We place small service robots in reception areas, care homes and private homes, and our own technicians keep them running. We need a friendly figure standing on a scooter that drives itself indoors, greets people, turns its head to them, talks, makes video calls and brings light things on a tray. It need not grasp anything.

People will lean on it, tap its screen and put a foot on the footboard. It must stay put on a ramp with the power off, stop at stairs and keep fingers from being drawn in at the wheels. A worn drive must come out on site with hand tools, without stripping the robot.

It is a mid-priced product. The maker is a small robotics firm with its own assembly hall and the region's usual suppliers of plastics, castings, sheet, machined and formed metal, textiles, electronics and catalogue parts.

| Need | Target or limit |
|---|---|
| Yearly volume | 1,500 |
| Height, width, length | at most 1,050, 380, 450 mm |
| Mass, lifted by one person | at most 12 kg |
| Screen | at least 150 mm diagonal, centre 600 to 800 mm above the floor |
| Tray load | 1 kg |
| Head turn | at least 50° each way |
| Speed on level floor | at least 0.4 m/s |
| Ramp; door sill | 5°; 6 mm, tray loaded |
| Running time; recharge | 3.5 h; overnight |
| Foot set anywhere on the footboard | 250 N |
| Push on the screen | 10 N |
| Blow on the emergency stop | 100 N |

## Design

**A tall figure on a short base**

The hard part is balance. A screen centre near 700 mm on a base no longer than 450 mm gives people a long lever. I aim at 9.7 kg, 0.7 kg of it ballast, but a tally with the bought units comes nearer 11 kg. I use 11 kg where weight costs torque and 9.7 kg (95 N) where weight holds the robot down. The tally puts the centre of mass about 259 mm high and 50 mm ahead of the drive axle. Both are estimates until one is weighed.

A scooter suggests balancing on two wheels. That fails as soon as the power is off, so the base must stand by itself. Two driven wheels steer by their speed difference and need passive supports. One castor in the middle of the nose is cheapest, but a foot on a front corner, at (140, -180), lies 124 mm outside the line from castor to tyre, while the centre of mass lies 82 mm inside it. It tips at 95 × 82 / 124 = 63 N. Two castors under the corners, at x ±115, raise that to 95 × 129 / 40 = 306 N with the castors swivelled the worst way.

Behind the axle I need support against a push on the screen. Rigid rollers 101 mm behind it would lift the tyres at the foot of a ramp, since 101 × tan 5° is 9 mm. So each roller sits in a trailing steel arm under a coil spring and can rise 10 mm. A spring force of 31 N, 25 mm from the pivot, gives 15 N at the roller, 51 mm out. A setting screw lets the roller just touch a level floor, so the tyres lose no load there.

The ballast is a steel plate, 114 × 102 × 8 mm, laser-cut and zinc-plated, which four screws hold on the chassis ahead of the axle. Without its 0.7 kg, a level push of 9.5 N at the screen's upper edge would lift the castors, and a foot of 246 N on the front rim would tip the robot.

**Wheels that hold when the power is off**

With 1 kg on the tray, starting up a 5° ramp at 0.5 m/s² takes 12 × (0.86 + 0.5) = 16 N, and I allow 5 N for rolling. Two motors rated at 1.0 N m on 160 mm wheels give 25 N. At 60 rpm the robot does 0.5 m/s. A spur gearbox with a brake would let staff push the robot by hand, but adds a part that must work every time. I take self-locking worm gearboxes. The price is that a dead robot must be lifted or tilted.

The gearbox should not carry the wheel. A turned steel stub axle runs in two 608 bearings in an aluminium housing, and the wheel is dished so that the tyre's middle lies over them. One chucking turns the bearing seat and the pilot for the gearbox's bush, so shaft and axle line up. Motor, flat plate, housing and axle form one module. With guard, wheel and guard back off, four screws free it and it draws out sideways.

**A skeleton under the skin**

Load-bearing shells would save metal, but every repair would then open the structure. Instead a 2.5 mm folded steel chassis carries two 20 × 20 × 1.5 mm aluminium uprights, clamped between steel angles and bridged by a steel frame at the shoulders. A 10 N push on the screen, 625 mm above the upper foot bolts, puts about 3.1 N m into each upright; at that drilled section it makes about 7 MPa. Moving arms would add motors and pinch points for no task in the brief, so the limbs are fixed. The arms tie the shoulder bar to a handlebar through the tray and its 22 mm post, which braces the tray from above.

At 1,500 a year, tools for sculpted ABS shells pay. They have 2.5 mm walls, 3 mm in the footboard and the base's lower cover, with draft, and a tongue and rebate where the halves meet. Stamping dies would not pay for brackets that may still change, so these are laser-cut and folded DC01, zinc-plated. Tubes are sawn and drilled in jigs. Wheels and post socket are glass-filled PA6, for stiffness under steady load. Fourteen hollow posts and eight screw posts carry the footboard on the chassis.

**Head, wires and the stop**

The head weighs about 0.4 kg. At 72 mm radius its inertia is near 0.002 kg m², so 5 rad/s² takes about 0.01 N m, plus friction. A hobby-size servo rated at 0.5 N m is ample. Putting it on the neck's axis would block the wires, so it stands 42 mm behind and drives through two equal acetal gears. The neck turns in one 6805 bearing and leaves a hollow for the camera and eye leads. It pans 60° each way, with stops at 65°.

Power and serial leads climb the left upright, the servo's lead the right, and the tray sonar's runs down inside the post. Rubber grommets line the three 20 mm cable holes in the chassis and the one in the post. The battery, 11.1 V and 8 Ah, hangs low under the chassis beside the base board. The mushroom stop button stands on the footboard's tail, between tyres and rollers, and is pressed downward. Its circuit cuts both drives and the neck servo without the controller; the worms then hold.

Screen, Android board, camera, sonars, infrared edge sensors, motors, castors and servo are bought.

**Putting it together, taking it apart**

The chassis gets its nuts, ballast plate, castors, sensors and rollers first, then uprights, base board and battery. The footboard drops over the uprights, the legs close round them, and post and tray go in. The pan closes the base from below. Drives slide in from the sides, then guards and wheels. Chest, shoulder frame, head and arms follow, and the torso's back goes on last. A technician reaches battery and base board by eight pan screws. The head is harder to open: its forehead window is glued to the front half and overlaps the rear one, so the glue must be parted first.

**Against the brief**

Size is met: 922 mm high, 332 wide over the guards, 399 from fists to tail. Mass is not settled: 11 kg of the 12 kg allowed is only a tally, which the scales must confirm. The screen is met: 176 mm diagonal, centre at 714 mm. Head turn and speed are met, at 60° and, with 12 V motors on an 11.1 V pack, 0.5 × 11.1 / 12 = 0.46 m/s. The ramp is met for driving, with 21 N of 25 N used. More ballast, up to 12 kg, with the tray loaded, would make that 21 × 13 / 12 = 23 N, so the start must then be tested; that the worms hold it there with the power off is to be tested. The tray's 1 kg, set at its rear edge, puts 10 × 0.14 = 1.4 N m into the post, about 3 MPa, which the post bears; the tray shells' strength and stiffness are to be tested. Its three recesses lie close to the chest and suit low things only; a cup stands on the flat ahead of them.

A 6 mm sill asks about 45 N at the castors with the tray loaded, against 2 × 2.5 / 0.08 = 62 N at the motors' peak, less what the current limit takes. The tyres then bear about 78 N, so they need a grip of 45 / 78 = 0.58. Neither that grip nor the torque at the 2.4 A limit is shown; both must be measured, and the sill driven, before release.

Running time is met: 88.8 Wh at a mean 20 W is 4.4 h. Charging at 2 A takes a little over four hours, so overnight is met. For talk and video calls it has a camera, a microphone, two loudspeakers and Wi-Fi; how well both sides hear each other is to be tested.

The push on the screen is to be tested, since the margin is thin: at the upper edge the castors lift at about 11.5 N square to the screen, or (95 × 50 + 2 × 15 × 101) / 754 = 10.3 N if the push is level, and the robot then rocks back toward the roller stops. At 17 to 19 N on the chest it goes over, so it does not bear a person leaning on it: missed. A sideways pull on the handlebar tips it at 95 × 129 / 533 = 23 N. Both follow from the small base. So before release castors, drive wheels and rollers must stand further out, with more ballast low between them, until the robot bears a measured lean and still keeps its castors down under a level 10 N on the screen; the rollers then need more rise for the ramp, and the edge sensors must keep their 86 mm lead on the castors. The brief leaves 51 mm of length, 48 mm of width and 1 kg for that; if a lean needs more, the buyer must say which limit gives way.

A 250 N foot does not tip the robot at (140, -180) on a front corner, or 15 mm back from the front edge (301 N). On the tail it rocks the robot onto the roller stops, whose strength is to be tested. On the very front rim it tips at 95 × 133 / 49 = 258 N, and on the corners' rim at about 268 N, if the robot weighs 9.7 kg, so 250 N is not shown there, with 3% in hand on an estimate; at 11 kg it holds 292 N. The first robot must be weighed, and given more ballast if light. Under a foot, one castor sees up to 250 × 225 / 183 + 15 = 322 N at rest, above its 25 kg rolling rating; the supplier must confirm this or a stronger castor must go in, and the chassis corner and the footboard between its posts need a load test.

The stop button's 100 N goes down two posts beside it, and cannot tip the robot, but rocks it back onto the roller stops by up to 5.7°. The button's strength is to be tested.

Stairs are to be tested: the edge sensors look 86 mm ahead of the castors, and I estimate a 75 mm stop. Fingers are to be tested too. A lip leaves 3 mm behind each tyre, where forward driving would draw a finger in, and 3 mm in front, where the tyre runs upward when the robot backs and could take a finger along. One guard for both sides would leave a mouth about 53 mm wide there, so left and right guards have their own moulds; their backs are alike. Under the hub a slot about 11 mm wide stays open between tyre and motor plate. It lets a finger reach the turning wheel, so the guard back needs a floor there, and the test must cover it.

The changes due before release to stance, further ballast, rollers, edge sensors and guard backs are not in the model yet: it still has the small stance.

Drive exchange needs hand tools only: met. The one set screw on each motor shaft's flat needs a test at peak torque. The volume suits the chosen processes; unit cost is not costed.

design.py (build123d, millimetres) builds the pieces and their assembly, and ends with product, the parts list, where each made piece names the folder of its shop programs. Part 1 of 4:

FILE: design.py
"""Home and reception robot, styled as a figure on a scooter: two driven wheels, a panning head, fixed limbs and a tray."""

import math
from collections import namedtuple
from functools import cache

from build123d import *

# The robot faces -y and its left is +x; the origin lies on the floor, midway between the centres of the wheel guards.
# The backs and undersides of all shells follow the lines of their fronts

# ---- Mouldings
WALL, BASE_WALL, LENS_WALL = 2.5, 3, 1.6
DRAFT, END_DRAFT, PIN_DRAFT, PILOT_DRAFT = 1.5, 0.8, 0.6, 0.5  # show faces; ends of shells; bosses and ribs; cored holes
RIB, NEST = 1.5, 1.5  # a rib at its tip; how deep a boss nests in its well
LIP, LIP_H, LIP_PLAY, LIP_STEP = 1.2, 2, 0.15, 4  # the tongue on a rim: thickness, height, room in the other half's rebate, step along it
Tapper = namedtuple("Tapper", "d pilot clear boss well")
ST22, ST29, ST35 = Tapper(2.2, 1.8, 2.5, 5, 6), Tapper(2.9, 2.3, 3.2, 6.5, 7), Tapper(3.5, 2.8, 3.9, 7, 8)
ST42, ST48 = Tapper(4.2, 3.3, 4.6, 8, 10), Tapper(4.8, 3.9, 5.2, 9, 11)
FRONT, BACK, BELOW, ABOVE = -1, 1, -1, 1
SIDES = (1, -1)  # left, right

# ---- Base
AXLE_Y, AXLE_Z = 25, 80  # behind the guards' centre, so that the weight stays well ahead of it
BASE_HALF, BASE_FRONT, BASE_REAR, BASE_BOW = 157, -215, 150, 800
BASE_FRONT_R, BASE_REAR_R = 45, 55
PAN_Z, SEAM_Z, STRIP_Z, DECK_Z = 24, 76, 93, 105
DECK_EDGE_R, PAN_EDGE_R, PAN_INSET, STRIP_INSET = 7, 33, 1, 0.7
BASE_LIP = 1.8  # the pan's tongue, inside deck and strip
BAY_X, BAY_Y, BAY_R = 116, 117.5, 8  # the bays that take the wheel guards
RIDGE = [(-178, 11, 36, 36, 3, 3), (-160, 17, 41, 41, 3.5, 3.5), (-130, 19, 42, 42, 4, 4), (-70, 19, 39, 39, 4, 4), (0, 19, 33, 33, 4, 4), (85, 19, 20, 20, 4, 4)]
RIDGE_Z, RIDGE_END = 100, 18
PATCH_Y, PATCH, PATCH_DEEP = -108, (22, 64), 0.6
HORN = [(99, 62, 20, 30, 2.6, 2.6), (106, 54, 19.5, 29, 2.6, 2.6), (116, 41, 18.7, 26, 2.5, 2.5), (131, 27, 17.5, 22, 2.3, 2.3), (151, 18.5, 16, 17.5, 2.1, 2.1), (174, 14.5, 14.5, 14.5, 2, 2)]
DECK_SCREWS = [(s * x, y) for x, y in ((30, -132), (103, -118), (97, 54), (55, 122)) for s in SIDES]
DECK_PROPS = [(s * x, y) for x, y in ((78, -186), (106, -186), (126, -138), (70, -85), (66, -40), (100, 116)) for s in SIDES]  # hollow posts that stand on the chassis
PROP_D, PROP_BORE = 8, 5
STOP_X, STOP_Y, STOP_HOLE = 15, 114, 16.2  # the 16 mm stop button stands on the deck's tail and is pressed downward, between tyres and rollers
STOP_PROPS = [(STOP_X + x, STOP_Y + y) for x, y in ((0, -22), (-21, 10))]  # take a blow on it to the chassis
STRIP_SCREWS = [(s * x, y) for x, y in ((62, -200), (145, -135)) for s in SIDES]
DECK_HATCH = (36, 46, 21)  # under each foot: width, length, y
PANEL_HALF, PANEL_WINDOW = 48, (64, 96)  # rear window for switch, sonar and jack
GUARD_Z, GUARD_R, GUARD_LOW, GUARD_IN, GUARD_SEAM, GUARD_OUT = 85, 116, 50, 117, 128, 164
GUARD_EDGE_R, GUARD_BACK_R, GUARD_CROWN = 16, 8, 2
GUARD_RINGS, GUARD_STEP = (86, 72), 1.2
GUARD_SCREW_R, GUARD_SCREW_ANGLE = 102, 48
GUARD_LIP, GUARD_GAP = 1.8, 2.5  # a lip along the lower edge keeps fingers from the tyre: thickness, gap
GUARD_BOLTS, GUARD_ARCH = (78, -4), 66  # across and above the guard's centre; half width of the arch over the hub

# ---- Legs. Rows of a skin: station, half width, depth in front, depth behind, fullness in front, fullness behind
LEG_X, LEG_Y, HIP_Z = 70, 6, 528
FOOT_X, FOOT_Y, FOOT, FOOT_R, FOOT_EDGE_R = 74, -14, (61, 142, 18), 7, 4
FOOT_HATCH, FOOT_SCREWS = (30, 38, 36), [(0, -52), (0, -8)]  # width, length, y
ANKLE_Z = DECK_Z + FOOT[2] + 0.3
SHIN = [(0, 26, 22, 42, 2.6, 3.2), (25, 30, 32, 42, 2.6, 3.1), (70, 39, 46, 44, 2.6, 2.9), (110, 40, 47, 43, 2.6, 2.8), (150, 37, 44, 41, 2.6, 2.8), (180, 35, 42, 40, 2.6, 2.8)]
THIGH = [(158, 39, 46, 43, 2.6, 2.8), (200, 39, 47, 43, 2.6, 2.8), (290, 40, 48, 44, 2.6, 2.8), (HIP_Z - ANKLE_Z - 0.3, 40, 49, 45, 2.6, 2.8)]
KNEE_Z, KNEE_R, KNEE_HALF = 196, 23, 44
LEG_SCREWS, LEG_JOINT = [(s * 25, z) for z in (95, 370) for s in SIDES], -12
LEG_FIXINGS, LEG_RIBS = (60, 330), (30, 250)  # heights of the screws into the upright and of its cradles
UPRIGHT, UPRIGHT_WALL, UPRIGHT_Y, TIES = 20, 1.5, 30, (220, 490)

# ---- Torso, from the hip
TORSO_H = 247.5
TRUNK = [(0, 111, 52, 58, 4, 4), (22, 107, 54, 61, 3.6, 3.9), (55, 92, 56, 66, 2.8, 3.7), (110, 93, 62, 82, 3, 3.7), (180, 95, 56, 100, 3, 4), (TORSO_H, 94, 46, 104, 3, 4.5)]
SCREEN, SCREEN_Y, SCREEN_Z, SCREEN_TILT = (154, 86), -79.5, 186, 20
EMBLEM_Z, EMBLEM_Y, EMBLEM_TILT, EMBLEM_D, EMBLEM_LENS_D, EMBLEM_SEAT = 78, -99, 14, 55, 34, -78
SHOULDER_X, SHOULDER_Z = 124, 220
SHOULDER = [(209, 43, 53, 40, 2.5, 2.4, -5), (217, 43.8, 52.5, 41.5, 2.5, 2.4, -5), (265, 44, 51.5, 42, 2.4, 2.4, -5)]
SHOULDER_DOME = 41
MIC_Z, MIC_D, MIC_PORT, MIC_Y = 239, 6, 2.5, -56
MIC_MOUTH, PINHOLE_X, PINHOLE_D = 6, 14, 1.5
TORSO_SCREWS = [(s * x, y, z) for x, y, z in ((30, -20, 13), (93, -18, 13), (119, -10, 252)) for s in SIDES]
TORSO_FIXINGS = (58, 146)  # heights of the screws into the uprights
SPEAKER_X, SPEAKER_Y, SPEAKER_Z, SPEAKER_PITCH, GRILLE = 27, 74, 150, 33, (5, 6, 2.5, 22)  # slots: count, pitch, width, length
NECK_GAP = (43, -23, 47)  # opening under the collar: half width, front, rear
DISPLAY, PAD = (165, 100, 5.5), 6.5  # outline of a 7-inch panel, and the foam behind it
DISPLAY_PLAY, SCREEN_MARGIN = 0.5, 1  # on each side: of the panel in its pocket
MOUNT_T, MOUNT_HALF, MOUNT_SLOPE, MOUNT_X, MOUNT_TOP, MOUNT_LOW, MOUNT_TAB = 1.2, 70, 52, 60, 238, 122, 24  # display bracket
MOUNT_ARM, CHEST_FIXINGS = (-15, 24, 118), (124, 136)  # its arms: place, width, length; heights of their screws into the uprights

# ---- Arms, along their axis from the shoulder
ARM_PITCH, ARM_L, BAR_D, BAR_WALL = 45, 304, 12, 1.5
UPPER_ARM = [(-16, 20, 17, 19, 2.2, 2.2), (8, 27, 23, 27, 2.3, 2.3), (38, 29, 27, 31, 2.4, 2.5), (85, 27.5, 27, 30, 2.4, 2.5), (134, 24.5, 25.5, 27, 2.4, 2.4)]
FOREARM = [(118, 22, 23, 24, 2.4, 2.4), (160, 22.5, 24, 23, 2.4, 2.4), (215, 20, 22, 20, 2.3, 2.3), (259, 17.5, 20, 16, 2.2, 2.2)]
FIST = [(248, 13.5, 15, 12, 2.2, 2.2), (263, 15, 19, 13, 2.2, 2.2), (276, 21, 34, 15, 2.3, 2.3), (294, 24, 43, 17, 2.4, 2.4), (331, 24, 43, 17, 2.4, 2.4)]
FIST_DOME, GRIP_R, GRIP_HALF = 32, 14.5, 25.5
ELBOW_AT, ELBOW_R, ELBOW_HALF = 150, 19, 26
ARM_SEAMS, SEAM_W, SEAM_DEEP = (60, 161, 188), 1.2, 0.4  # one round the upper arm, two round the forearm
ARM_SCREWS = [(100, 8), (205, 3), (282, 14)]  # station, and height of the joint between boss and well
CAP_D, CAP_H, CAP_SPIGOT = 28, 4.5, 9

# ---- Tray, from the middle of the handlebar
ARM_RUN = ARM_L * math.cos(math.radians(ARM_PITCH))
BAR_Y, BAR_Z = -ARM_RUN, HIP_Z + SHOULDER_Z - ARM_RUN
TRAY_FRONT, TRAY_REAR, TRAY_HALF, TRAY_WIDEST = -31, 140, 108, 72
TRAY_ARCS, TRAY_CORNERS = (260, 190, 300), (14, 32)  # front, sides, rear; front and rear corners
TRAY_RIM, TRAY_RIM_R, TRAY_BOWL, TRAY_BOWL_R = 13, 7, 18, 13
DISH_FRONT, DISH_INSET, DISH_Z, DISH_SLOPE = 14, 11, 1, 32
CUPS, CUP_D, CUP_DEEP, CUP_SINK = [(-63, 83), (0, 93), (63, 83)], 44, 3, 3
TRAY_SCREWS = [(s * 48, -13.5) for s in SIDES]
FUNNEL = [(-73, 14, 14, 14, 2, 2), (-58, 15.5, 17.5, 15.5, 2, 2), (-44, 21, 22, 19, 2.1, 2.1), (-32, 34, 27, 25, 2.2, 2.2), (-22, 55, 30.5, 33, 2.2, 2.2), (-11, 76, 32.5, 42, 2.2, 2.2)]
SONAR_X, SONAR_D, SONAR_Y = 13, 10, -21
POST_D, POST_WALL, POST_LEAN, POST_TOP = 22, 1.5, 5, 9

# ---- Collar and head, on the neck's axis
NECK_Y, COLLAR_Z, HEAD_Z = 12, 776, 781
COLLAR_R, COLLAR_TOP_R, COLLAR_H, COLLAR_FLOOR = 66, 60, 10, 3
BOWL = [(51, 3), (66.5, 21), (81, 56)]  # the room that the head turns in: radius, height
HOOD, HOOD_Y, HOOD_DOME = [(0, 80, 38, 41, 3.6, 4.6), (10, 79.7, 37, 40.7, 3.6, 4.6), (47, 79.4, 36, 40.4, 3.6, 4.6)], 48, 28
COLLAR_SCREWS = [(x, y) for y in (-26, 26) for x in (-34, 34)]
HEAD = [(0, 50.5, 50.5, 50.5, 2, 2), (7, 56.5, 56.5, 56.5, 2, 2), (20, 63, 64, 63, 2.05, 2.05), (40, 69.5, 71.5, 69.5, 2.15, 2.15), (60, 72.3, 73.2, 72.3, 2.2, 2.2), (139, 72.3, 73, 72.5, 2.2, 2.2)]
HEAD_DOME, TEMPLE_X = 61, 68
FACE, FACE_PROUD = [(36, 12), (51, 34), (51, 90), (30, 106)], 0.8
NOSE_Z, NOSE_R, NOSE_Y = 56, 14, -61.8
EYE_X, EYE_Z, EYE, EYE_Y, EYE_TURN, EYE_SEAT, EYE_CROWN = 29, 80, (25, 35), -70.5, 20, -54, 42
EAR_Z, EAR_D, EAR_H, EAR_SINK = 61, 52, 6, 2.5
ARC_D, ARC_H, ARC_WEB, ARC_SPAN, ARC_START = 64, 4.5, 1.5, 215, 50
VISOR = [(0, -62), (25, -55), (44, -2), (38, 27), (0, 40)]
VISOR_GAP, VISOR_LOW = 0.15, 108
APERTURE_Y, APERTURE, DOT_X, DOT_D, BROW, BROW_H = -49, (12, 9), 9.5, 2.5, (29, 15), 0.5  # in plan, on the forehead window
HEAD_SCREWS, HEAD_JOINT = [(s * x, z) for x, z in ((42, 46), (30, 104)) for s in SIDES], -25
CAMERA_Z, CAMERA_Y, CAMERA_TILT, CAMERA_PITCH, CAMERA_PORT, CAMERA_PORT_Z = 114, -33.3, 30, 28, 10, 122.5  # it looks up at a visitor's face
PERCH_T, PERCH_W, PERCH_BEND, PERCH_SCREWS = 1.2, 36, 9, (11, 99.5)  # camera bracket
EYE_BOARD, EYE_BOARD_HOLES = (80, 26), [(0, -8), (0, 8)]
EMBLEM_BOARD, EMBLEM_BOARD_HOLES = (80, 24), [(-35, 0), (35, 0)]
FLANGE, EMBLEM_KEY, BOARD_T = 1.5, 5, 1.6

# ---- Chassis and wheel drives
PLATE_Z, PLATE_T, PLATE_HALF, PLATE_FRONT, PLATE_REAR, LOBE_REAR = 58, 2.5, 109.5, -191.5, 131, 138
PLATE_TOP = PLATE_Z + PLATE_T
WING_X, WING_Y, CHEEKS, CHEEK_TOP, PANEL_TOP, PANEL_Z = 136, -124, ((-106, -84), (48, 104)), 101, 98, 80  # a drive comes out sideways between its two cheeks
RANGER_Z, RANGER_PITCH, RANGER_TAB, RANGER_TURN, RANGER_OUT, RANGER_EYES = 70, 37, (48, 77), 55, 19.5, (20, 11)
EDGE_T, EDGE_BEND_Z, EDGE_DIP, EDGE_SEAT, EDGE_WINDOW = 1.5, 55, 30, 7, (33, 4.7, 16)  # the edge sensors look down and outward; their windows: width, and both insets from the pan's rim
EDGE_LINTEL = 43.5  # the height of those windows' flat upper edge
REAR_EDGE_Y = 120
CASTOR_X, CASTOR_Y, CASTOR_ROOM = 115, -172, [(37.5, 29), (27, 37.5)]  # under the deck's front corners; the room that they swivel in: radius, height
ROLLER_X, ROLLER_Y, ROLLER_D, ROLLER_W, ROLLER_EDGE, ROLLER_PIN, ROLLER_PIN_L = 95, 126, 36, 14.6, 1, 6, 20
SWING_T, SWING_W, SWING_L, SWING_TOP, SWING_END, SWING_WEB = 2, 19.4, 51, 11.5, 7, 34  # a roller's arm: sheet, width, between its pins, above and round them, end of its web
SWING_SLOT, SWING_RANGE = (8.5, 4.5, 1.5), 11.4  # for the setting screw: length, width, shift; degrees from that screw's head up to the spring guide
SPRING_AT, SPRING_WIRE, SPRING_D, SPRING_COILS, SPRING_FREE = 25, 1.2, 11.5, 9, 40.5  # it stands that far behind the pivot, and presses with 31 N
HANGER_W, HANGER_TOE = 40, 8  # the roller bracket: width, and how far its foot reaches past its screws
ROLLER_WINDOW, ROLLER_WINDOW_TOP = [(-1.25, -17, 25, 90), (-2.5, -SWING_L, 36, 13), (-2.5, 0, 38, 15)], 54  # an arm and its two pins swing in it, and the pan comes off over them: place from the roller, width, length
BATTERY, BATTERY_Y, STRAP_T, STRAP_W = (168, 70, 20), -73, 1.5, 71
CUSHION_SIZE, CUSHION, CUSHION_FREE = (154, 70), 2, 3  # the foam over the battery; fitted and free
BALLAST, BALLAST_Y = (114, 102, 8), -72  # a plate on the chassis, ahead of the axle
BALLAST_SCREWS = [(s * 48, BALLAST_Y + y) for s in SIDES for y in (-44, 44)]  # before and behind the battery, which hangs below
WIDE_GROMMET, POST_GROMMET = (20, 15, 25, 2), (12, 8, 15, 1.8)  # hole, bore, flange diameter, flange thickness
STRAP_SCREWS = [(s * 96, BATTERY_Y + y) for s in SIDES for y in (-22, 22)]
BOARD, BOARD_Y, BOARD_HOLES, BOARD_LIFT = (150, 96), 52, [(x, y) for x in (-70, 70) for y in (-43, 43)], 8  # it hangs under the chassis, plugs and fuse toward the pan
UPRIGHT_OUT, UPRIGHT_BOLTS, CRUSH_D = LEG_X + UPRIGHT / 2, (72, 89), 8
ANGLE_T, ANGLE_FOOT, ANGLE_TOP, ANGLE_DIP, ANGLE_SCREWS = 2, 20, 96, (52, 72), (56, 13)  # the uprights stand between two angles; the dip lets leads pass
MOTOR_X, BRACKET_Y, BRACKET_Z = GUARD_IN - PLATE_T, (-104, 86), (56, 100)
BRACKET_SCREWS = [(y, z) for y in (-95, 59) for z in (74, 93)]
WHEEL_D, WHEEL_W, WHEEL_X, TREAD, TREAD_KEY, RIM_T = 160, 30, 143, 5, (3, 2), 2.8
WEB_Z, WEB_T, HUB_D, HUB_IN, HUB_OUT = 9.5, 3, 13, 4, 15  # outward from the tyre's middle: the wheel is dished over its bearings
GUSSETS, GUSSET_R, WHEEL_RIB_R, WHEEL_RIB_Z = 8, 30, 18, -4
AXLE_D, AXLE_SQUARE, AXLE_START, AXLE_END, COUPLING_D, COUPLING_L, COUPLING_BORE, AXLE_COLLAR, GRUB_X = 8, 6.5, 119, 157.5, 16, 12.5, 11.5, 11.5, 124.5
AXLE_THREAD, FLAT_X = 10, WHEEL_X + HUB_IN + 0.5
HOUSING_D, HOUSING_L, HOUSING_FLANGE, HOUSING_SPIGOT, HOUSING_BORE, GRUB_WAY = 30, 33, (48, 4), (20, 2.4), 19, 5
B608, B6805 = (8, 22, 7), (25, 37, 7)  # bore, outside and width to ISO 15
SOCKET_FLOOR, SOCKET_DEEP, SOCKET_FLANGE, SOCKET_FLANGE_Y, SOCKET_SCREWS, SOCKET_PIN = 4, 33, (54, 33), 11, [(20, 2), (-20, 2), (0, 20)], 23
SOCKET_SPIGOT, SOCKET_WAY = (16, 13, 9), 17.5  # lines the hole in the chassis: outside, bore and length; that hole

# ---- Torso frame and neck drive
FRAME_T, FRAME_FRONT, FRAME_REAR, FRAME_LEG, FRAME_LOW, FRAME_BOLTS, BAR_SCREW_X = 2, -22, 70, 44, 690, (700, 724), 58
FRAME_TOP = HIP_Z + SHOULDER_Z - BAR_D / 2
GEAR_M, GEAR_TEETH, GEAR_W, GEAR_Z, BACKLASH = 1.5, 28, 5, 756, 0.25
SERVO_Y = NECK_Y + GEAR_M * GEAR_TEETH
SERVO_PLAY, SERVO_NOTCH = 0.5, 5  # of the case in its window; the notch that lets its lead pass
SLEEVE_BORE, SLEEVE_COLLAR, SLEEVE_SCREW_X, SLEEVE_SINK, NECK_SPACER = 20, 28.5, 8, 1, 4
KEEPERS = [(21.5 * math.sin(math.radians(a)), -21.5 * math.cos(math.radians(a))) for a in (0, 120, 240)]  # screws and washers on the neck bearing's outer ring
YOKE_T, YOKE_STEM, YOKE_BAR, YOKE_HALF = 2, 16, (36, 70), 65.1
PAN_RANGE, PAN_STOP, STOP_AT, STOP_L = 60, 65, 22, 16
HOST, HOST_HOLES = (120, 76), [(x, y) for x in (-55, 55) for y in (-33, 33)]
HOST_PLUGS = {"power": (-40, -34), "serial": (40, -34), "display": (0, -34), "emblem": (20, -34), "camera": (-6, 32), "eyes": (6, 32), "microphone": (-34, 32), "left speaker": (-46, 0), "right speaker": (46, 0)}
BOARD_PLUGS = {
    "battery": (59, 39), "serial": (45, 40), "power": (33, 40), "left motor": (14, 40), "right motor": (-14, 40), "servo": (-33, 40),
    "switch": (35, 15), "charger": (35, -22), "tray sonar": (68, -26), "front edge": (-68, -26), "stop": (-33, -38),
    "left sonar": (52, -38), "left edge": (22, -38), "rear edge": (8, -38), "rear sonar": (-7, -38), "front sonar": (-22, -38), "right edge": (-44, -38), "right sonar": (-57, -38),
}
LIGHT_PLUG_X = 12
PAD_SIZE, PAD_WINDOW, PAD_R, PAD_FREE = (140, 72), (96, 44), 4, 9

GEARBOX, GEARBOX_END, MOTOR_CAN, MOTOR_CAN_L, MOTOR_ENCODER = (58, 40, 33), 18, 31.5, 52, 13  # a 5840 worm gearbox; its shaft stands 18 from the far end
MOTOR_SHAFT, MOTOR_FLAT, MOTOR_SHAFT_L, MOTOR_FLAT_L, MOTOR_BOSS, MOTOR_BOSS_H, MOTOR_THREAD = 8, 7, 15, 12, 13, 1, 6
MOTOR_SCREWS, MOTOR_RPM = [(x, y) for x in (13, -35) for y in (-15, 15)], 60
CASTOR_D, CASTOR_W, CASTOR_WW, CASTOR_OFF, CASTOR_H, CASTOR_PIN = 35, 36, 12, 14, 48, 7  # its wheels swivel under the corner's edge sensor
CASTOR_M, CASTOR_STEM, CASTOR_AF, CASTOR_COLLAR, CASTOR_SPACER = 8, 20, 13, 7, (8.4, 20)  # its threaded stem and hexagon; bore and outside of the spacer over them
SERVO_CL, SERVO_W, SERVO_EARS, SERVO_ET, SERVO_HX, SERVO_HY = 40.4, 20, 54.5, 2.5, 49.5, 10
SERVO_UP, SERVO_DOWN, SERVO_AX, SERVO_BH, SERVO_SPLINE, SERVO_SH = 10, 26.7, 10.1, 1.6, 5.9, 3.8
SPLINE_TEETH, SPLINE_DEEP = 25, 0.3
JACK_NECK, JACK_FLATS, JACK_LEN, JACK_FLANGE, JACK_FLANGE_H, JACK_PLAY = 12, 11, 14, 13.8, 2, 0.2  # a 5 A panel socket for a 5.5 x 2.5 plug, and its play in the panel
JACK_MOUTH, JACK_PIN, JACK_DEEP, JACK_NUT, JACK_NUT_H = 6.3, 2.45, 10, 14, 4.3
JACK_TAG, JACK_TAGS = (2.2, 0.4, 4.5), (0, -4, 4)  # its solder tags: size; places of centre pin, sleeve and the unused switch
SWITCH_CUT = (19.4, 13)  # cut-out of a 21 x 15 rocker switch in a panel over 1.5 thick
GUIDE_M, GUIDE_PITCH, GUIDE_L, GUIDE_STUD, GUIDE_AF, GUIDE_DEPTH = 4, 0.7, 20, 8, 7, 8  # the hexagon standoff that guides a roller's spring
STANDOFF_D, CLINCH_SHANK, CLINCH = 4.2, 0.9, {3: (4.2, 6.3, 1.5), 4: (5.4, 7.9, 2), 8: (10.5, 12.7, 5.5)}  # self-clinching nuts by thread: hole, body, height

X, Y, Z = Vector(1, 0, 0), Vector(0, 1, 0), Vector(0, 0, 1)
UP, DOWN = (Align.CENTER, Align.CENTER, Align.MIN), (Align.CENTER, Align.CENTER, Align.MAX)


def tan(angle):
    return math.tan(math.radians(angle))


def sin(angle):
    return math.sin(math.radians(angle))


def cos(angle):
    return math.cos(math.radians(angle))


def post_y(z):
    return BAR_Y + (BAR_Z - z) * tan(POST_LEAN)


# ======== Sculpted skins
def oval(w, h, n, _):
    """Half a superellipse, from +w over the crown to -w."""
    return [(w * math.copysign(abs(cos(a)) ** (2 / n), cos(a)) * (a != 90), h * abs(sin(a)) ** (2 / n) * (a % 180 > 0)) for a in (0, 3, 10, 20, 32, 45, 58, 70, 80, 90, 100, 110, 122, 135, 148, 160, 170, 177, 180)]


def shield(w, h, across, deep):
    """Straight flanks, elliptic corners and a flat front."""
    flank = [(w, (h - deep) * k / 3) for k in range(3)]
    corner = [(w - across * (1 - cos(a)), h - deep * (1 - sin(a))) for a in range(0, 91, 18)]
    quarter = [*flank, *corner, ((w - across) * 0.8, h)]
    return [*quarter, (0, h), *((-y, z) for y, z in reversed(quarter))]


def smooth(points):
    spans = len(points) - 3
    return Edge.make_bspline(points, [0] * 3 + list(range(spans + 1)) + [spans] * 3, 3)


def rounded(row, depth, how):
    """Rows that close an end over depth, as a "dome" or "flat" with an edge of that radius."""
    x, w, front, back, *rest = row
    rises = (0.08, 0.2, 0.3, 0.4, 0.5, 0.6, 0.7, 0.8, 0.87, 0.93, 0.97, 0.99, 1) if how == "dome" else (0.25, 0.5, 0.7, 0.87, 0.97, 1)
    return [(x + depth * (1 - math.sqrt(1 - f * f)), *(v * f if how == "dome" else v - abs(depth) * (1 - f) for v in (w, front, back)), *rest) for f in rises]


def evenly(rows, step):
    """Rows at even steps, on curves that pass through the given ones and never overshoot them."""
    steps = [math.hypot(b[0] - a[0], max(abs(v - u) for u, v in zip(a[1:4], b[1:4]))) for a, b in zip(rows, rows[1:])]
    rates = [[(v - u) / h for u, v in zip(a, b)] for a, b, h in zip(rows, rows[1:], steps)]
    slopes = [rates[0], *([2 * p * q / (p + q) if p * q > 0 else 0 for p, q in zip(a, b)] for a, b in zip(rates, rates[1:])), rates[-1]]
    out, count = [], max(round(sum(steps) / step), 8)
    for i in range(count + 1):
        s, k = i * sum(steps) / count, 0
        while k < len(steps) - 1 and s > steps[k]:
            s, k = s - steps[k], k + 1
        t, h = s / steps[k], steps[k]
        out.append([(1 + 2 * t) * (1 - t) ** 2 * a + t * (1 - t) ** 2 * h * p + t * t * (3 - 2 * t) * b + t * t * (t - 1) * h * q for a, b, p, q in zip(rows[k], rows[k + 1], slopes[k], slopes[k + 1])])
    return out


def skin(rows, side, wall=0.0, start=None, end=None, at=Plane.XY, shape=oval, step=6):
    """A smooth solid along X through rows (x, half width, front, back, two numbers for shape, side shift), set in by wall.
    side: the half in front (-Z) or behind (+Z), drafted from the parting, or 0 for the whole. start, end: (depth, "dome" or "flat"), or open."""
    rows = [(*r, 0)[:7] for r in rows]
    near = lambda k: (rows[max(k - 1, 0)], rows[min(k + 1, len(rows) - 1)])
    slant = lambda k, i: math.hypot(1, (near(k)[1][i] - near(k)[0][i]) / (near(k)[1][0] - near(k)[0][0]))
    rows = [(r[0], *(r[i] - wall * slant(k, i) for i in (1, 2, 3)), *(v - wall * (shape is shield) for v in r[4:6]), r[6]) for k, r in enumerate(rows)]
    for way, how in ((1, start), (-1, end)):
        first, *rest = rows[::way]
        if how:
            rows = (rounded((first[0] + way * wall, *first[1:]), way * max(how[0] - wall, 1), how[1]) + rest)[::way]
    rows = evenly(rows, step)
    past, wires = (wall > 0) * abs(side), []
    for k, (x, w, front, back, a, b, shift) in enumerate(rows):
        tilt = tan(END_DRAFT) * abs(side) * (1 - 2 * (x - rows[0][0]) / (rows[-1][0] - rows[0][0]))
        edges = []
        for way in (side,) if side else (FRONT, BACK):
            h = (front if way < 0 else back) + past
            lean = min(abs(side) * tan(DRAFT) * min(slant(k, 1), 3) * h / w, 0.5)
            points = shape(w, h, *((b, a) if way > 0 and shape is oval else (a, b)))
            edges.append(smooth([Vector(x + tilt * (z - past), shift + y * (1 - lean * z / h), way * (z - past)) for y, z in points]))
        wires.append(at * Wire([*edges, Edge.make_line(edges[0] @ 1, edges[0] @ 0)] if side else edges))
    loft = Solid.make_loft(wires)
    if not side:
        return loft
    parting = min(loft.faces(), key=lambda f: side * at.to_local_coords(f.position_at(0.5, 0.5)).Z)
    return Solid(Shell([Face(f.outer_wire()) if f.is_same(parting) else f for f in loft.faces()])).fix()


def standing(x=0, y=0):
    """Stations run up, widths along x, depths along y."""
    return Plane((x, y, 0), x_dir=Z, z_dir=Y)


def barrel(radius, half, side, wall, at, edge=4):
    return skin([(-half, radius, radius, radius, 2, 2), (0, radius, radius, radius, 2, 2), (half, radius, radius, radius, 2, 2)], side, wall, (edge, "flat"), (edge, "flat"), at, step=2.5)


def behind(at, normal, size=700):
    """All that lies behind a plane."""
    return Solid.extrude(Face.make_rect(2 * size, 2 * size, Plane(at, z_dir=normal)), Vector(normal).normalized() * -size)


# ======== Bosses, wells, ribs and notches
def rod(at, way, d, length, draft=0.0):
    plane = Plane(at, z_dir=way)
    return Solid.make_cone(d / 2, d / 2 + length * tan(draft), length, plane) if draft else Solid.make_cylinder(d / 2, length, plane)


def reach(room, at, way):
    """How far the wall of a room lies from a point."""
    return max((p - Vector(at)).dot(way) for p, _ in room.find_intersection_points(Axis(at, way)))


def bosses(room, seats, way, screw):
    """Posts from the seats to the wall, and their pilot holes, cored down to the wall or ten diameters deep."""
    lengths = [reach(room, at, way) for at in seats]
    posts = [rod(at, way, screw.boss, length + 25, PIN_DRAFT) for at, length in zip(seats, lengths)]
    return posts, [rod(at, way, screw.pilot, min(length - 0.5, 10 * screw.pilot), -PILOT_DRAFT) for at, length in zip(seats, lengths)]


def wells(seats, way, screw, nest=NEST, length=110):
    """Tubes that sink a screw's head from the outside to one wall behind the seats, and their bores; a collar takes the other half's boss."""
    tubes = [rod(Vector(at) - way * nest, way, screw.well + 3.4, length, PIN_DRAFT) for at in seats]
    bores = [rod(Vector(at) + way * WALL, way, screw.well, length, PIN_DRAFT).fuse(rod(Vector(at) - way * (nest + 1), way, screw.clear, nest + WALL + 2)) for at in seats]
    return tubes, [bore.fuse(rod(at, -way, screw.boss + 0.3, nest + 1, 5)) if nest else bore for bore, at in zip(bores, seats)]


def stubs(seats, way, screw, nest=NEST):
    """The part of each well's tube that stands beyond the parting."""
    return [rod(Vector(at) - way * nest, way, screw.well + 3.4, nest - Vector(at).dot(way), PIN_DRAFT) for at in seats]


def wedge(at, way, across, width, thick, length, draft=PIN_DRAFT):
    """A rib or a notch's steel: width x thick at its tip, growing with its draft."""
    grow = length * tan(draft)
    plane = Plane(at, x_dir=across, z_dir=way.cross(across) * -1)
    block = Solid.make_wedge(width, length, thick, -grow, -grow, width + grow, thick + grow)
    return plane * block.translate((-width / 2, 0, -thick / 2))


def drafted(sketch, z, height, draft):
    with BuildPart() as block:
        extrude(Pos(0, 0, z) * sketch, abs(height), dir=(0, 0, math.copysign(1, height)), taper=draft)
    return block.part


def eased(block, end, radius):
    with BuildPart() as part:
        add(block)
        fillet(part.edges().group_by(Axis.Z)[end], radius)
    return part.part


def turned(points):
    """A solid of revolution about z from (radius, z) corners."""
    return Solid.revolve(Face(Wire.make_polygon([(r, 0, z) for r, z in points])), 360, Axis.Z)


# ======== Lips: a tongue on the inner half of one rim stands in a rebate of the other
@cache
def rim_runs(form, side, pull):
    """The gently curved stretches of a hollow half's mouth: points on the parting, each with the way into the wall."""
    way = Vector(pull)
    mouth = min(form(side, WALL).faces().filter_by(GeomType.PLANE), key=lambda f: side * f.center().dot(way))
    count = round(mouth.outer_wire().length / LIP_STEP)
    points = [p - way * p.dot(way) for p in mouth.outer_wire().positions([k / count for k in range(count)])]
    outward = way * math.copysign(1, sum(a.cross(b).dot(way) for a, b in zip(points, points[1:] + points[:1])))
    corner = lambda k: (points[k % count] - points[k % count - 1]).get_angle(points[(k + 1) % count] - points[k % count]) > 14
    corners = [k for k in range(count) if corner(k)]
    runs = [range(a + 1, b) for a, b in zip(corners, [*corners[1:], corners[0] + count]) if b - a > 6]
    return [[(points[k % count], (points[(k + 1) % count] - points[k % count - 1]).cross(outward).normalized()) for k in run] for run in runs]


def lip_bands(form, side, pull, play=0.0):
    """Strips along those stretches: for the tongue, or with play for the rebate, which runs a step further each way."""
    bands = []
    for run in rim_runs(form, side, tuple(pull)):
        inner, outer = (Edge.make_spline([at + out * width for at, out in (run if play else run[1:-1])]) for width in (-0.8, LIP + play))
        bands.append(Face(Wire([inner, Edge.make_line(inner @ 1, outer @ 1), outer, Edge.make_line(outer @ 0, inner @ 0)])))
    return bands


def plan_band(plan, wall, width, z=0):
    """A closed strip on the inner side of a wall that follows a plan."""
    with BuildSketch(Plane.XY.offset(z)) as band:
        add(plan(wall - width))
        add(plan(wall + 0.8), mode=Mode.SUBTRACT)
    return band.sketch.faces()


def tongues(shell, bands, way):
    level = bands[0].center().dot(way)
    rim = [f for f in shell.faces().filter_by(GeomType.PLANE) if abs(f.center().dot(way) - level) < 0.01 and f.normal_at().dot(way) > 0.99]
    return [Solid.extrude(f, way * LIP_H) for face in rim for band in bands for f in (face & band or Compound()).faces() if f.area > 2 * LIP]


def rebates(bands, way):
    return [Solid.extrude(band.translate(-way), way * (1 + LIP_H + 2 * LIP_PLAY)) for band in bands]


# ======== Head
def head_skin(side, wall=0.0):
    return skin(HEAD, side, wall, end=(HEAD_DOME, "dome"), at=standing())


@cache
def head_form(side, wall=0.0):
    with BuildPart() as form:
        add(head_skin(side, wall))
        if side == FRONT:
            if not wall:  # the raised face
                with BuildSketch(Plane.XZ.offset(20)) as mask:
                    Polygon(*FACE, *((-x, z) for x, z in reversed(FACE)), align=None)
                    fillet(mask.vertices(), 14)
                add(extrude(amount=70, mode=Mode.PRIVATE) & head_skin(side, -FACE_PROUD))
            with Locations((0, NOSE_Y, NOSE_Z)):
                Sphere(NOSE_R - wall)
        add([behind((s * (TEMPLE_X - wall), 0, 0), (-s, -side * tan(PIN_DRAFT), 0)) for s in SIDES], mode=Mode.SUBTRACT)  # flats for the ears
    return form.part


def oval_cone(at, size, length, grow=0.0):
    """An oval pin along -y from its seat, drafted."""
    return Solid.make_loft([Wire.make_ellipse(*(v / 2 + grow - k * tan(1) for v in size), Plane(Vector(at) - Y * k, x_dir=X, z_dir=Y)) for k in (0, length)])


def ear_notches():
    return [rod((s * (TEMPLE_X - 5), 0, EAR_Z), X * s, 3.4, 7) for s in SIDES]


def head_seats():
    """The lower screws pinch the yoke between boss and well; the upper ones nest."""
    return [(x, HEAD_JOINT + YOKE_T, z) for x, z in HEAD_SCREWS[:2]], [(x, HEAD_JOINT, z) for x, z in HEAD_SCREWS[2:]]


CAMERA_PLANE = Plane((0, CAMERA_Y, CAMERA_Z), x_dir=X, z_dir=(0, -cos(CAMERA_TILT), sin(CAMERA_TILT)))


def perch_seats():
    """Where the camera bracket's upright leg lies on its posts."""
    y = CAMERA_PLANE.from_local_coords((0, -PERCH_BEND, -PERCH_T)).Y - 2 * PERCH_T
    return [(s * PERCH_SCREWS[0], y, PERCH_SCREWS[1]) for s in SIDES]


def make_head_front():
    room = head_form(FRONT, WALL)
    posts, pilots = bosses(room, [(x, HEAD_JOINT, z) for x, z in HEAD_SCREWS], -Y, ST35)
    board_posts, board_pilots = bosses(room, [(x, EYE_SEAT + FLANGE, EYE_Z + z) for x, z in EYE_BOARD_HOLES], -Y, ST29)
    camera_posts, camera_pilots = bosses(room, perch_seats(), -Y, ST29)
    sockets = [Solid.make_loft([Wire.make_ellipse(*(v / 2 + 1.6 + k * tan(1) for v in EYE), Plane((s * EYE_X, EYE_SEAT - k, EYE_Z), x_dir=X, z_dir=Y)) for k in (0, 25)]) for s in SIDES]
    with BuildPart() as shell:
        add(head_form(FRONT))
        add(room.cut(*posts, *board_posts, *camera_posts, *sockets), mode=Mode.SUBTRACT)
        add([oval_cone((s * EYE_X, EYE_SEAT + 0.5, EYE_Z), EYE, 25, 0.15) for s in SIDES], mode=Mode.SUBTRACT)
        add([*pilots, *board_pilots, *camera_pilots, *ear_notches(), rod((0, CAMERA_Y, CAMERA_PORT_Z), -Y, CAMERA_PORT, 30, PIN_DRAFT)], mode=Mode.SUBTRACT)
        add(tongues(shell.part, lip_bands(head_form, BACK, Y), Y))
    return shell.part


def make_head_rear():
    low, high = head_seats()
    (low_tubes, low_bores), (high_tubes, high_bores) = wells(low, Y, ST35, 0), wells(high, Y, ST35)
    with BuildPart() as shell:
        add(head_form(BACK))
        add(head_form(BACK, WALL).cut(*low_tubes, *high_tubes), mode=Mode.SUBTRACT)
        add([*stubs(low, Y, ST35, 0), *stubs(high, Y, ST35)])
        add([*low_bores, *high_bores, *ear_notches()], mode=Mode.SUBTRACT)
        add(rebates(lip_bands(head_form, BACK, Y, LIP_PLAY), Y), mode=Mode.SUBTRACT)
    return shell.part


def make_forehead_window():
    with BuildPart() as window:
        with BuildSketch(Plane.XY.offset(VISOR_LOW)) as outline:
            brow, corner, *sides, nape = VISOR
            with BuildLine():
                ThreePointArc((-corner[0], corner[1]), brow, corner)
                Spline(corner, *sides, nape, *((-x, y) for x, y in reversed([corner, *sides])))
            make_face()
            fillet(outline.vertices(), 5)
        extrude(amount=45)
        add(head_skin(0, -VISOR_GAP - LENS_WALL), mode=Mode.INTERSECT)
        with BuildSketch(Plane.XY.offset(VISOR_LOW + 1)), Locations((0, APERTURE_Y)):
            SlotOverall(*BROW)
        add(extrude(amount=45, mode=Mode.PRIVATE) & head_skin(0, -VISOR_GAP - LENS_WALL - BROW_H))  # the brow round the camera
        add(head_skin(0, -VISOR_GAP), mode=Mode.SUBTRACT)
        with BuildSketch(Plane.XY.offset(VISOR_LOW)), Locations((0, APERTURE_Y)):
            SlotOverall(*APERTURE)
            with GridLocations(2 * DOT_X, 1, 2, 1):
                Circle(DOT_D / 2)
        extrude(amount=45, mode=Mode.SUBTRACT)
    return window.part


def lens_form(size, tip, normal, radius, wall=0.0):
    """A lens from its seat along -y: an oval cup under a slanted spherical crown."""
    centre = Vector(0, tip, 0) - Vector(normal) * radius
    return oval_cone(Y * (FLANGE + 1) * bool(wall), size, 40, -wall) & Solid.make_sphere(radius - wall, Plane(centre, z_dir=Z))


def eye_form(wall=0.0):
    return lens_form(EYE, EYE_Y - EYE_SEAT, (sin(EYE_TURN), -cos(EYE_TURN), 0), EYE_CROWN, wall)


def emblem_lens_form(wall=0.0):
    return lens_form((EMBLEM_LENS_D,) * 2, EMBLEM_Y - EMBLEM_SEAT - 2.5, (0, -cos(EMBLEM_TILT), -sin(EMBLEM_TILT)), 70, wall)


def lens(form, size, key=0.0):
    with BuildPart() as part:
        add(form())
        with BuildSketch(Plane.XZ):
            Ellipse(*(v / 2 + FLANGE for v in size))
            if key:
                Rectangle(EMBLEM_KEY - 0.2, key, align=(Align.CENTER, Align.MAX))
        extrude(amount=-FLANGE)
        add(form(LENS_WALL), mode=Mode.SUBTRACT)
    return part.part


def make_eye_lens():
    return lens(eye_form, EYE)


def make_emblem_lens():
    return lens(emblem_lens_form, (EMBLEM_LENS_D,) * 2, EMBLEM_D / 2 + 1)


def emblem_ring_form(wall=0.0):
    normal = Vector(0, -cos(EMBLEM_TILT), -sin(EMBLEM_TILT))
    start = Y * (FLANGE + 1) * bool(wall)
    ring = rod(start, -Y, EMBLEM_D - 2 * wall, 40, -1).cut(rod(start + Y, -Y, EMBLEM_LENS_D + 0.3 + 2 * wall, 42, 1 if wall else -1))
    return ring & behind(Y * (EMBLEM_Y - EMBLEM_SEAT) - normal * wall, normal)


def make_emblem_ring():
    with BuildPart() as ring:
        add(emblem_ring_form())
        with BuildSketch(Plane.XZ):
            Circle(EMBLEM_D / 2 + FLANGE)
            Rectangle(2 * EMBLEM_BOARD_HOLES[1][0], 11)  # forks that straddle the board's posts
            with Locations(*EMBLEM_BOARD_HOLES):
                Circle(ST29.boss / 2 + 0.1, mode=Mode.SUBTRACT)
            Circle(EMBLEM_D / 2 - 2 * LENS_WALL, mode=Mode.SUBTRACT)
            Rectangle(EMBLEM_KEY, EMBLEM_D, align=(Align.CENTER, Align.MAX), mode=Mode.SUBTRACT)  # for the lens' key
        extrude(amount=-FLANGE)
        add(emblem_ring_form(LENS_WALL), mode=Mode.SUBTRACT)
    return ring.part


def make_ear():
    radius, rim, wall = EAR_D / 2, EAR_H - 3.5, 2
    with BuildPart() as ear:
        with BuildSketch(Plane.XZ):
            with BuildLine():
                dome = TangentArc((3.2, EAR_H), (radius - 0.1, rim), tangent=(1, -0.04))
                room = TangentArc((5, EAR_H - wall), (radius - wall, rim - 1.4), tangent=(1, -0.06))
                Polyline(dome @ 1, (radius, 0), (radius - wall + 0.1, 0), room @ 1)
                Polyline(room @ 0, (4.9, 0), (1.7, 0), (1.7, EAR_SINK), (3.1, EAR_SINK), dome @ 0)
            make_face()
        revolve(axis=Axis.Z)
    return ear.part


def make_ear_arc():
    with BuildPart() as arc:
        with BuildSketch(Plane.XZ) as section:
            Polygon((EAR_D / 2 + 0.2, 0), (ARC_D / 2, 0), (ARC_D / 2 - 0.3, ARC_H), (EAR_D / 2 + 0.4, ARC_H), align=None)
            fillet(section.vertices().group_by(Axis.Y)[-1], 1.5)
        revolve(axis=Axis.Z, revolution_arc=ARC_SPAN)
        Cylinder(EAR_D / 2 + 0.3, ARC_WEB, align=UP)
        Hole(1.7)
    return arc.part


# ======== Collar
def bowl(wall):
    with BuildPart() as room:
        with BuildSketch(Plane.XZ):
            with BuildLine():
                rim = [(r + wall * out, z - wall * down) for (r, z), (out, down) in zip(BOWL, ((1, 1), (0.85, 0.55), (1, 0.2)))]
                ThreePointArc(*rim)
                Polyline(rim[-1], (0, rim[-1][1]), (0, rim[0][1]), rim[0])
            make_face()
        revolve(axis=Axis.Z)
    return room.part


@cache
def collar_form(wall=0.0):
    with BuildPart() as form:
        Cone(COLLAR_R - 1.15 * wall, COLLAR_TOP_R + 0.05 * wall, COLLAR_H - 2 * wall, align=UP)
        add(skin(HOOD, 0, wall, end=(HOOD_DOME, "dome"), at=standing(0, HOOD_Y), step=4))
        add(bowl(wall), mode=Mode.SUBTRACT)
    return form.part


def make_collar(stock=0.0):
    """stock: what the mould leaves in the bearing seat for the mill."""
    bore, outside, width = B6805
    low = FRAME_TOP - COLLAR_Z
    with BuildPart() as collar:
        add(collar_form())
        add(collar_form(WALL), mode=Mode.SUBTRACT)
        add(rod((0, 0, COLLAR_FLOOR - width - 2), Z, outside + 2 * WALL, width + 1, 1))  # bearing hub
        add([rod((x, y, low), Z, ST35.boss, 1 - low, PIN_DRAFT) for x, y in COLLAR_SCREWS])
        for s in SIDES:  # ribs that stop the yoke, edge on
            add(wedge((s * (YOKE_STEM + STOP_L / 2 + 0.1), -STOP_AT, COLLAR_FLOOR + 9), -Z, X, STOP_L, WALL, 10).rotate(Axis.Z, s * PAN_STOP))
        add([rod((x, y, COLLAR_FLOOR - 11), Z, 5.6, 10, PIN_DRAFT) for x, y in KEEPERS])
        add([rod((0, 0, COLLAR_FLOOR - width), Z, outside - 2 * stock, width + 1, PILOT_DRAFT * bool(stock)), rod((0, 0, COLLAR_FLOOR - 0.5 - stock), Z, outside - 2 * stock, 0.6 + stock, 45), rod((0, 0, -10), Z, outside - 3.5, 10)], mode=Mode.SUBTRACT)
        add([rod((x, y, COLLAR_FLOOR), -Z, ST29.pilot, 9.5, -PILOT_DRAFT) for x, y in KEEPERS], mode=Mode.SUBTRACT)
        add([rod((x, y, low), Z, ST35.pilot, 14, -PILOT_DRAFT) for x, y in COLLAR_SCREWS], mode=Mode.SUBTRACT)
        add([rod((x, y, low + 15.5), Z, 3.6, COLLAR_FLOOR - low - 15, PIN_DRAFT) for x, y in COLLAR_SCREWS], mode=Mode.SUBTRACT)  # the bosses are cored from above too
    return collar.part


# ======== Torso
SCREEN_NORMAL = Vector(0, -cos(SCREEN_TILT), sin(SCREEN_TILT))
SCREEN_PLANE = Plane((0, SCREEN_Y, SCREEN_Z), x_dir=X, z_dir=SCREEN_NORMAL)
MOUNT_PLANE = SCREEN_PLANE.offset(-WALL - DISPLAY[2] - PAD)  # the display bracket's front


def facet(z):
    """The chest's depth at a height, with stock for the screen's flat."""
    return 1.6 - SCREEN_Y + (SCREEN_Z - z) * tan(SCREEN_TILT)


# station, half width, depth, corner across, corner deep
BREAST = [(15, 24, 70, 15, 16), (34, 33, 82, 22, 17), (52, 44, 89.5, 30, 18), (78, 64, 97.5, 38, 20), (103, 86, 102, 32, 20), (122, 92, 102.5, 15, 14), *((z, 93, facet(min(z, TORSO_H - 5)), 7, 9) for z in (138, 165, 215, TORSO_H - 0.5))]
CHEST = [(z, half, depth, depth, *corner) for z, half, depth, *corner in BREAST]

@cache
def torso_form(side, wall=0.0):
    cap = skin(SHOULDER, side, wall, end=(SHOULDER_DOME, "dome"), at=standing(SHOULDER_X), step=5)
    with BuildPart() as form:
        add(skin(TRUNK, side, wall, (4, "flat"), (7, "flat"), standing(), step=4))
        if side == FRONT:
            add(skin(CHEST, side, wall, (9, "flat"), (4, "flat"), standing(), shield, 4) & behind(SCREEN_PLANE.offset(-wall).origin, SCREEN_NORMAL))
        add(cap)
        add(cap.mirror(Plane.YZ))
    return form.part


def torso_notches(side):
    half, *ends = NECK_GAP
    neck = wedge((0, ends[side > 0], TORSO_H - 2), -Y * side, X, 2 * half, 8, abs(ends[side > 0]) + 1, 1)
    back = UPRIGHT_Y + UPRIGHT / 2 + 0.5
    return [neck] + [wedge((s * LEG_X, back, 1.5), -Y, X, UPRIGHT + 1, 6, back + 1, 1) for s in SIDES if side == BACK]


def mount_tabs():
    """Where the front faces of the display bracket's upper and lower tabs lie."""
    return [MOUNT_PLANE.from_local_coords((0, s * MOUNT_SLOPE)).Y + s * (MOUNT_T + MOUNT_T * (s < 0)) * (1 - cos(SCREEN_TILT)) for s in SIDES]


def mount_seats():
    return [(s * MOUNT_X, y, z) for y, z in zip(mount_tabs(), (MOUNT_TOP, MOUNT_LOW)) for s in SIDES]


def make_torso_front():
    room = torso_form(FRONT, WALL)
    posts, pilots = bosses(room, TORSO_SCREWS, -Y, ST35)
    inner_posts, inner_pilots = bosses(room, mount_seats() + [(x, EMBLEM_SEAT + FLANGE, EMBLEM_Z + z) for x, z in EMBLEM_BOARD_HOLES], -Y, ST29)
    sockets = [rod((0, EMBLEM_SEAT, EMBLEM_Z), -Y, EMBLEM_D + 3.6, 30, 1), rod((0, MIC_Y + 3, MIC_Z), -Y, MIC_D + 3, 12, 1)]
    low, high = SCREEN_PLANE.from_local_coords((0, -DISPLAY[1] / 2, -WALL - DISPLAY[2])), SCREEN_PLANE.from_local_coords((0, DISPLAY[1] / 2, -WALL))
    clear = RIB / 2 + DISPLAY_PLAY
    ledges = [wedge((s * 35, y, z), -Y, X, 16, RIB, 14) for s in SIDES for y, z in ((low.Y + 1, low.Z - clear), (high.Y + 5, high.Z + clear))]  # the display lies between them
    mouth = SCREEN_PLANE.from_local_coords((0, (MIC_Z - SCREEN_Z) / cos(SCREEN_TILT)))
    cheeks = [wedge((s * (DISPLAY[0] / 2 + DISPLAY_PLAY + 4), SCREEN_Y + 9, SCREEN_Z), -Y, X, 8, RIB, 14) for s in SIDES]
    with BuildPart() as shell:
        add(torso_form(FRONT))
        add(room.cut(*posts, *inner_posts, *sockets, *ledges, *cheeks), mode=Mode.SUBTRACT)
        extrude(SCREEN_PLANE.offset(-WALL - 0.3) * Face.make_rect(*(v + 2 * SCREEN_MARGIN for v in SCREEN)), 4, dir=-Y, mode=Mode.SUBTRACT)
        add([rod((0, EMBLEM_SEAT + 0.5, EMBLEM_Z), -Y, EMBLEM_D + 0.3, 30, -1), rod((0, MIC_Y, MIC_Z), Y, MIC_D + 0.15, 4, PIN_DRAFT), rod((0, MIC_Y + 1, MIC_Z), -Y, MIC_PORT, 12)], mode=Mode.SUBTRACT)
        add([rod(mouth + SCREEN_NORMAL * 0.5, -SCREEN_NORMAL, MIC_MOUTH + 1, 1.3, -45), rod((PINHOLE_X, MIC_Y + 1, MIC_Z), -Y, PINHOLE_D, 12)], mode=Mode.SUBTRACT)
        add([*pilots, *inner_pilots, *torso_notches(FRONT)], mode=Mode.SUBTRACT)
        add(tongues(shell.part, lip_bands(torso_form, BACK, Y), Y))
    return shell.part


def torso_fixings():
    return [(s * LEG_X, UPRIGHT_Y + UPRIGHT / 2, z) for z in TORSO_FIXINGS for s in SIDES]


def speaker_seats():
    return [(s * SPEAKER_X + k * SPEAKER_PITCH / 2, SPEAKER_Y, SPEAKER_Z + k * SPEAKER_PITCH / 2) for s in SIDES for k in SIDES]


def make_torso_rear():
    room = torso_form(BACK, WALL)
    (tubes, bores), (fix_tubes, fix_bores) = wells(TORSO_SCREWS, Y, ST35), wells(torso_fixings(), Y, ST35, 0)
    posts, pilots = bosses(room, speaker_seats(), Y, ST29)
    ducts = [rod((s * SPEAKER_X, SPEAKER_Y + 0.2, SPEAKER_Z), Y, 37, 30, 1).cut(rod((s * SPEAKER_X, SPEAKER_Y, SPEAKER_Z), Y, 34, 31, -1)) for s in SIDES]
    count, pitch, width, length = GRILLE
    with BuildPart() as shell:
        add(torso_form(BACK))
        add(room.cut(*tubes, *fix_tubes, *posts, *ducts), mode=Mode.SUBTRACT)
        add(stubs(TORSO_SCREWS, Y, ST35))
        with BuildSketch(Plane.XZ.offset(-SPEAKER_Y)):
            with Locations(*((s * SPEAKER_X, SPEAKER_Z) for s in SIDES)), GridLocations(pitch, 1, count, 1):
                SlotOverall(length, width, rotation=90)
        extrude(amount=-30, mode=Mode.SUBTRACT)
        add([*bores, *fix_bores, *pilots, *torso_notches(BACK)], mode=Mode.SUBTRACT)
        add(rebates(lip_bands(torso_form, BACK, Y, LIP_PLAY), Y), mode=Mode.SUBTRACT)
    return shell.part


# ======== Arms and legs
def across(station):
    return Plane((station, 0, 0), x_dir=Y, z_dir=Z)


def swapped(rows):
    return [(x, w, down, up, a, b) for x, w, up, down, a, b in rows]


def arm_skins(side, wall):
    return skin(swapped(UPPER_ARM), side, wall, (8, "flat"), (3, "flat"), step=4), skin(swapped(FOREARM), side, wall, None, (3, "flat"), step=4)


@cache
def arm_form(side, wall=0.0):
    with BuildPart() as form:
        for limb in arm_skins(side, wall):
            add(limb)
        add(skin(swapped(FIST), side, wall, None, (FIST_DOME, "dome"), step=4))
        add(barrel(ELBOW_R, ELBOW_HALF, side, wall, across(ELBOW_AT)))
        add(barrel(GRIP_R, GRIP_HALF, side, wall, across(ARM_L), 3))
    return form.part


def arm_seams(side):
    slices = [Solid.make_box(SEAM_W, 80, 40, Plane((x - SEAM_W / 2, -40, 20 * side - 20 - 0.5 * side))) for x in ARM_SEAMS]
    limbs, elbow = arm_skins(side, SEAM_DEEP), barrel(ELBOW_R + SEAM_DEEP, ELBOW_HALF + SEAM_DEEP, side, 0, across(ELBOW_AT))
    return [seam for ring, x in zip(slices, ARM_SEAMS) for seam in ring.cut(limbs[x > ELBOW_AT], elbow).solids()]


def arm_notches():
    """A fork for the shoulder bar, and the hole for the handlebar."""
    with BuildPart() as notches:
        with BuildSketch(Plane.XZ):
            SlotCenterPoint((-15, 0), (0, 0), BAR_D + 0.2)
            with Locations((ARM_L, 0)):
                Circle(BAR_D / 2 + 0.1)
        extrude(amount=30, both=True)
    return notches.solids()


def arm_seats():
    return [(x, 0, z) for x, z in ARM_SCREWS]


def make_arm_upper():
    room = arm_form(ABOVE, WALL)
    posts, pilots = bosses(room, [(0, 0, BAR_D / 2), *arm_seats()], Z, ST29)
    with BuildPart() as shell:
        add(arm_form(ABOVE))
        add(room.cut(*posts), mode=Mode.SUBTRACT)
        add([*pilots, *arm_notches(), *arm_seams(ABOVE)], mode=Mode.SUBTRACT)
        add(tongues(shell.part, lip_bands(arm_form, BELOW, Z), -Z))
    return shell.part


def make_arm_lower():
    (tubes, bores), (top_tube, top_bore) = wells(arm_seats(), -Z, ST29, length=50), wells([(0, 0, -BAR_D / 2)], -Z, ST29, 0, 45)
    with BuildPart() as shell:
        add(arm_form(BELOW))
        add(arm_form(BELOW, WALL).cut(*tubes, *top_tube), mode=Mode.SUBTRACT)
        add(stubs(arm_seats(), -Z, ST29))
        add([*bores, *top_bore, *arm_notches(), *arm_seams(BELOW)], mode=Mode.SUBTRACT)
        add(rebates(lip_bands(arm_form, BELOW, Z, LIP_PLAY), -Z), mode=Mode.SUBTRACT)
    return shell.part


def make_hand_cap():
    with BuildPart() as cap:
        Cone(CAP_D / 2, CAP_D / 2 - 0.2, CAP_H, align=UP)
        fillet(cap.edges().sort_by(Axis.Z)[-1], 2.5)
        add(rod((0, 0, 0), Z, CAP_D - 4, CAP_H - 2, -DRAFT), mode=Mode.SUBTRACT)
        add(turned([(2.8, CAP_H - 1.5), (5.7, CAP_H - 1.5), (5.6, 0), (4.45, 0), (4.4, -6), (4.1, -CAP_SPIGOT), (3, -CAP_SPIGOT)]))  # glued into the handlebar
    return cap.part


@cache
def leg_form(side, wall=0.0):
    with BuildPart() as form:
        add(skin(SHIN, side, wall, at=standing(), step=12))
        add(skin(THIGH, side, wall, (3, "flat"), at=standing(), step=5))
        add(barrel(KNEE_R, KNEE_HALF, side, wall, Plane((0, 0, KNEE_Z), x_dir=X, z_dir=Y)))
    return form.part


def leg_seats():
    return [(x, LEG_JOINT, z) for x, z in LEG_SCREWS]


def leg_fixings():
    return [(0, UPRIGHT_Y + UPRIGHT / 2 - LEG_Y, z) for z in LEG_FIXINGS]


def make_leg_front():
    room = leg_form(FRONT, WALL)
    posts, pilots = bosses(room, leg_seats(), -Y, ST35)
    ribs = [wedge((0, -22, z), -Y, X, 100, RIB, 30) for z in LEG_FIXINGS]
    with BuildPart() as shell:
        add(leg_form(FRONT))
        add(room.cut(*posts, *ribs), mode=Mode.SUBTRACT)
        add(pilots, mode=Mode.SUBTRACT)
        add(tongues(shell.part, lip_bands(leg_form, BACK, Y), Y))
    return shell.part


def make_leg_rear():
    (tubes, bores), (fix_tubes, fix_bores) = wells(leg_seats(), Y, ST35), wells(leg_fixings(), Y, ST35, 0)
    back = UPRIGHT_Y + UPRIGHT / 2 - LEG_Y
    cradles = [wedge((0, back - 14, z), Y, X, 100, RIB, 30).cut(wedge((0, back, z), -Y, X, UPRIGHT + 0.3, 10, 16)) for z in LEG_RIBS]
    with BuildPart() as shell:
        add(leg_form(BACK))
        add(leg_form(BACK, WALL).cut(*tubes, *fix_tubes, *cradles), mode=Mode.SUBTRACT)
        add(stubs(leg_seats(), Y, ST35))
        add([*bores, *fix_bores], mode=Mode.SUBTRACT)
        add(rebates(lip_bands(leg_form, BACK, Y, LIP_PLAY), Y), mode=Mode.SUBTRACT)
    return shell.part


def foot_form(wall=0.0):
    with BuildSketch() as sole:
        RectangleRounded(FOOT[0] - 2 * wall, FOOT[1] - 2 * wall, FOOT_R - wall)
    return eased(drafted(sole.sketch, 0, FOOT[2] - wall, 3), -1, FOOT_EDGE_R - wall)


def make_foot():
    room = foot_form(WALL)
    posts, pilots = bosses(room, [(x, y, 0) for x, y in FOOT_SCREWS], Z, ST35)
    with BuildPart() as foot:
        add(foot_form())
        add(room.cut(*posts), mode=Mode.SUBTRACT)
        with BuildSketch(), Locations((0, FOOT_HATCH[2])):
            RectangleRounded(*FOOT_HATCH[:2], 1)
        extrude(amount=FOOT[2], mode=Mode.SUBTRACT)
        add(pilots, mode=Mode.SUBTRACT)
    return foot.part


# ======== Tray
def tray_plan(inset, front=None):
    front_r, side_r, rear_r = TRAY_ARCS
    with BuildSketch() as plan:
        with Locations((0, TRAY_REAR - rear_r)):
            Circle(rear_r - inset)
        for s in SIDES:
            with Locations((s * (TRAY_HALF - side_r), TRAY_WIDEST)):
                add(Face(Wire.make_circle(side_r - inset)).rotate(Axis.Z, 90), mode=Mode.INTERSECT)
        if front is None:
            with Locations((0, TRAY_FRONT + front_r)):
                Circle(front_r - inset, mode=Mode.INTERSECT)
        else:
            with Locations((0, front)):
                Rectangle(400, 400, align=(Align.CENTER, Align.MIN), mode=Mode.INTERSECT)
        for radius, ahead in zip(TRAY_CORNERS, (True, False)):
            fillet(plan.vertices().filter_by(lambda v: (v.Y < TRAY_WIDEST) == ahead and abs(v.X) > 40), radius - inset if front is None else radius + 10 * ahead - inset)
    return plan.sketch


def dish(wall=0.0):
    """The hollow in the tray's top, grown by wall. Its three shallow recesses lie under the chest and take low things; tall ones stand on the flat ahead of them."""
    grow = wall / cos(DISH_SLOPE) + tan(DISH_SLOPE)
    hollow = eased(drafted(tray_plan(DISH_INSET - grow, DISH_FRONT - grow), TRAY_RIM + 1, DISH_Z - TRAY_RIM - 1 - wall, DISH_SLOPE), 0, 5 + wall)
    return hollow.fuse(*(rod((x, y, DISH_Z - CUP_DEEP - wall), Z, CUP_D - 6 + wall, CUP_DEEP + wall + 0.5, 45) for x, y in CUPS))


def tray_lid(wall=0.0):
    return eased(drafted(tray_plan(wall), 0, TRAY_RIM - wall, 3), -1, TRAY_RIM_R - wall)


def tray_notches():
    return [rod((-TRAY_HALF, 0, 0), X, BAR_D + 0.2, 2 * TRAY_HALF), *(rod((s * SONAR_X, SONAR_Y - 2, 0), -Y, SONAR_D + 0.3, 10) for s in SIDES)]


def cup_seats():
    return [(x, y, DISH_Z - CUP_DEEP - CUP_SINK - WALL) for x, y in CUPS]


def tray_seats():
    return [(x, y, 0) for x, y in TRAY_SCREWS]


def make_tray_top():
    room = tray_lid(WALL)
    posts, pilots = bosses(room, tray_seats(), Z, ST29)
    tubes, bores = wells(cup_seats(), Z, ST29, length=NEST + WALL + CUP_SINK - 1)
    keepers = [wedge((s * 19, SONAR_Y + BOARD_T + 2.3, 0), Z, X, RIB, 4, 14) for s in SIDES] + [wedge((0, SONAR_Y - 5.3, 0), Z, X, RIB, 10, 14)]  # hold the sonar's board
    with BuildPart() as top:
        add(tray_lid())
        add(room.cut(*posts, *keepers), mode=Mode.SUBTRACT)
        add(dish(WALL) & behind((0, 0, TRAY_RIM - 1), Z))
        add(tubes)
        add(dish(), mode=Mode.SUBTRACT)
        add([*pilots, *bores, *tray_notches()], mode=Mode.SUBTRACT)
        add(rebates(plan_band(tray_plan, WALL, LIP + LIP_PLAY), Z), mode=Mode.SUBTRACT)
    return top.part
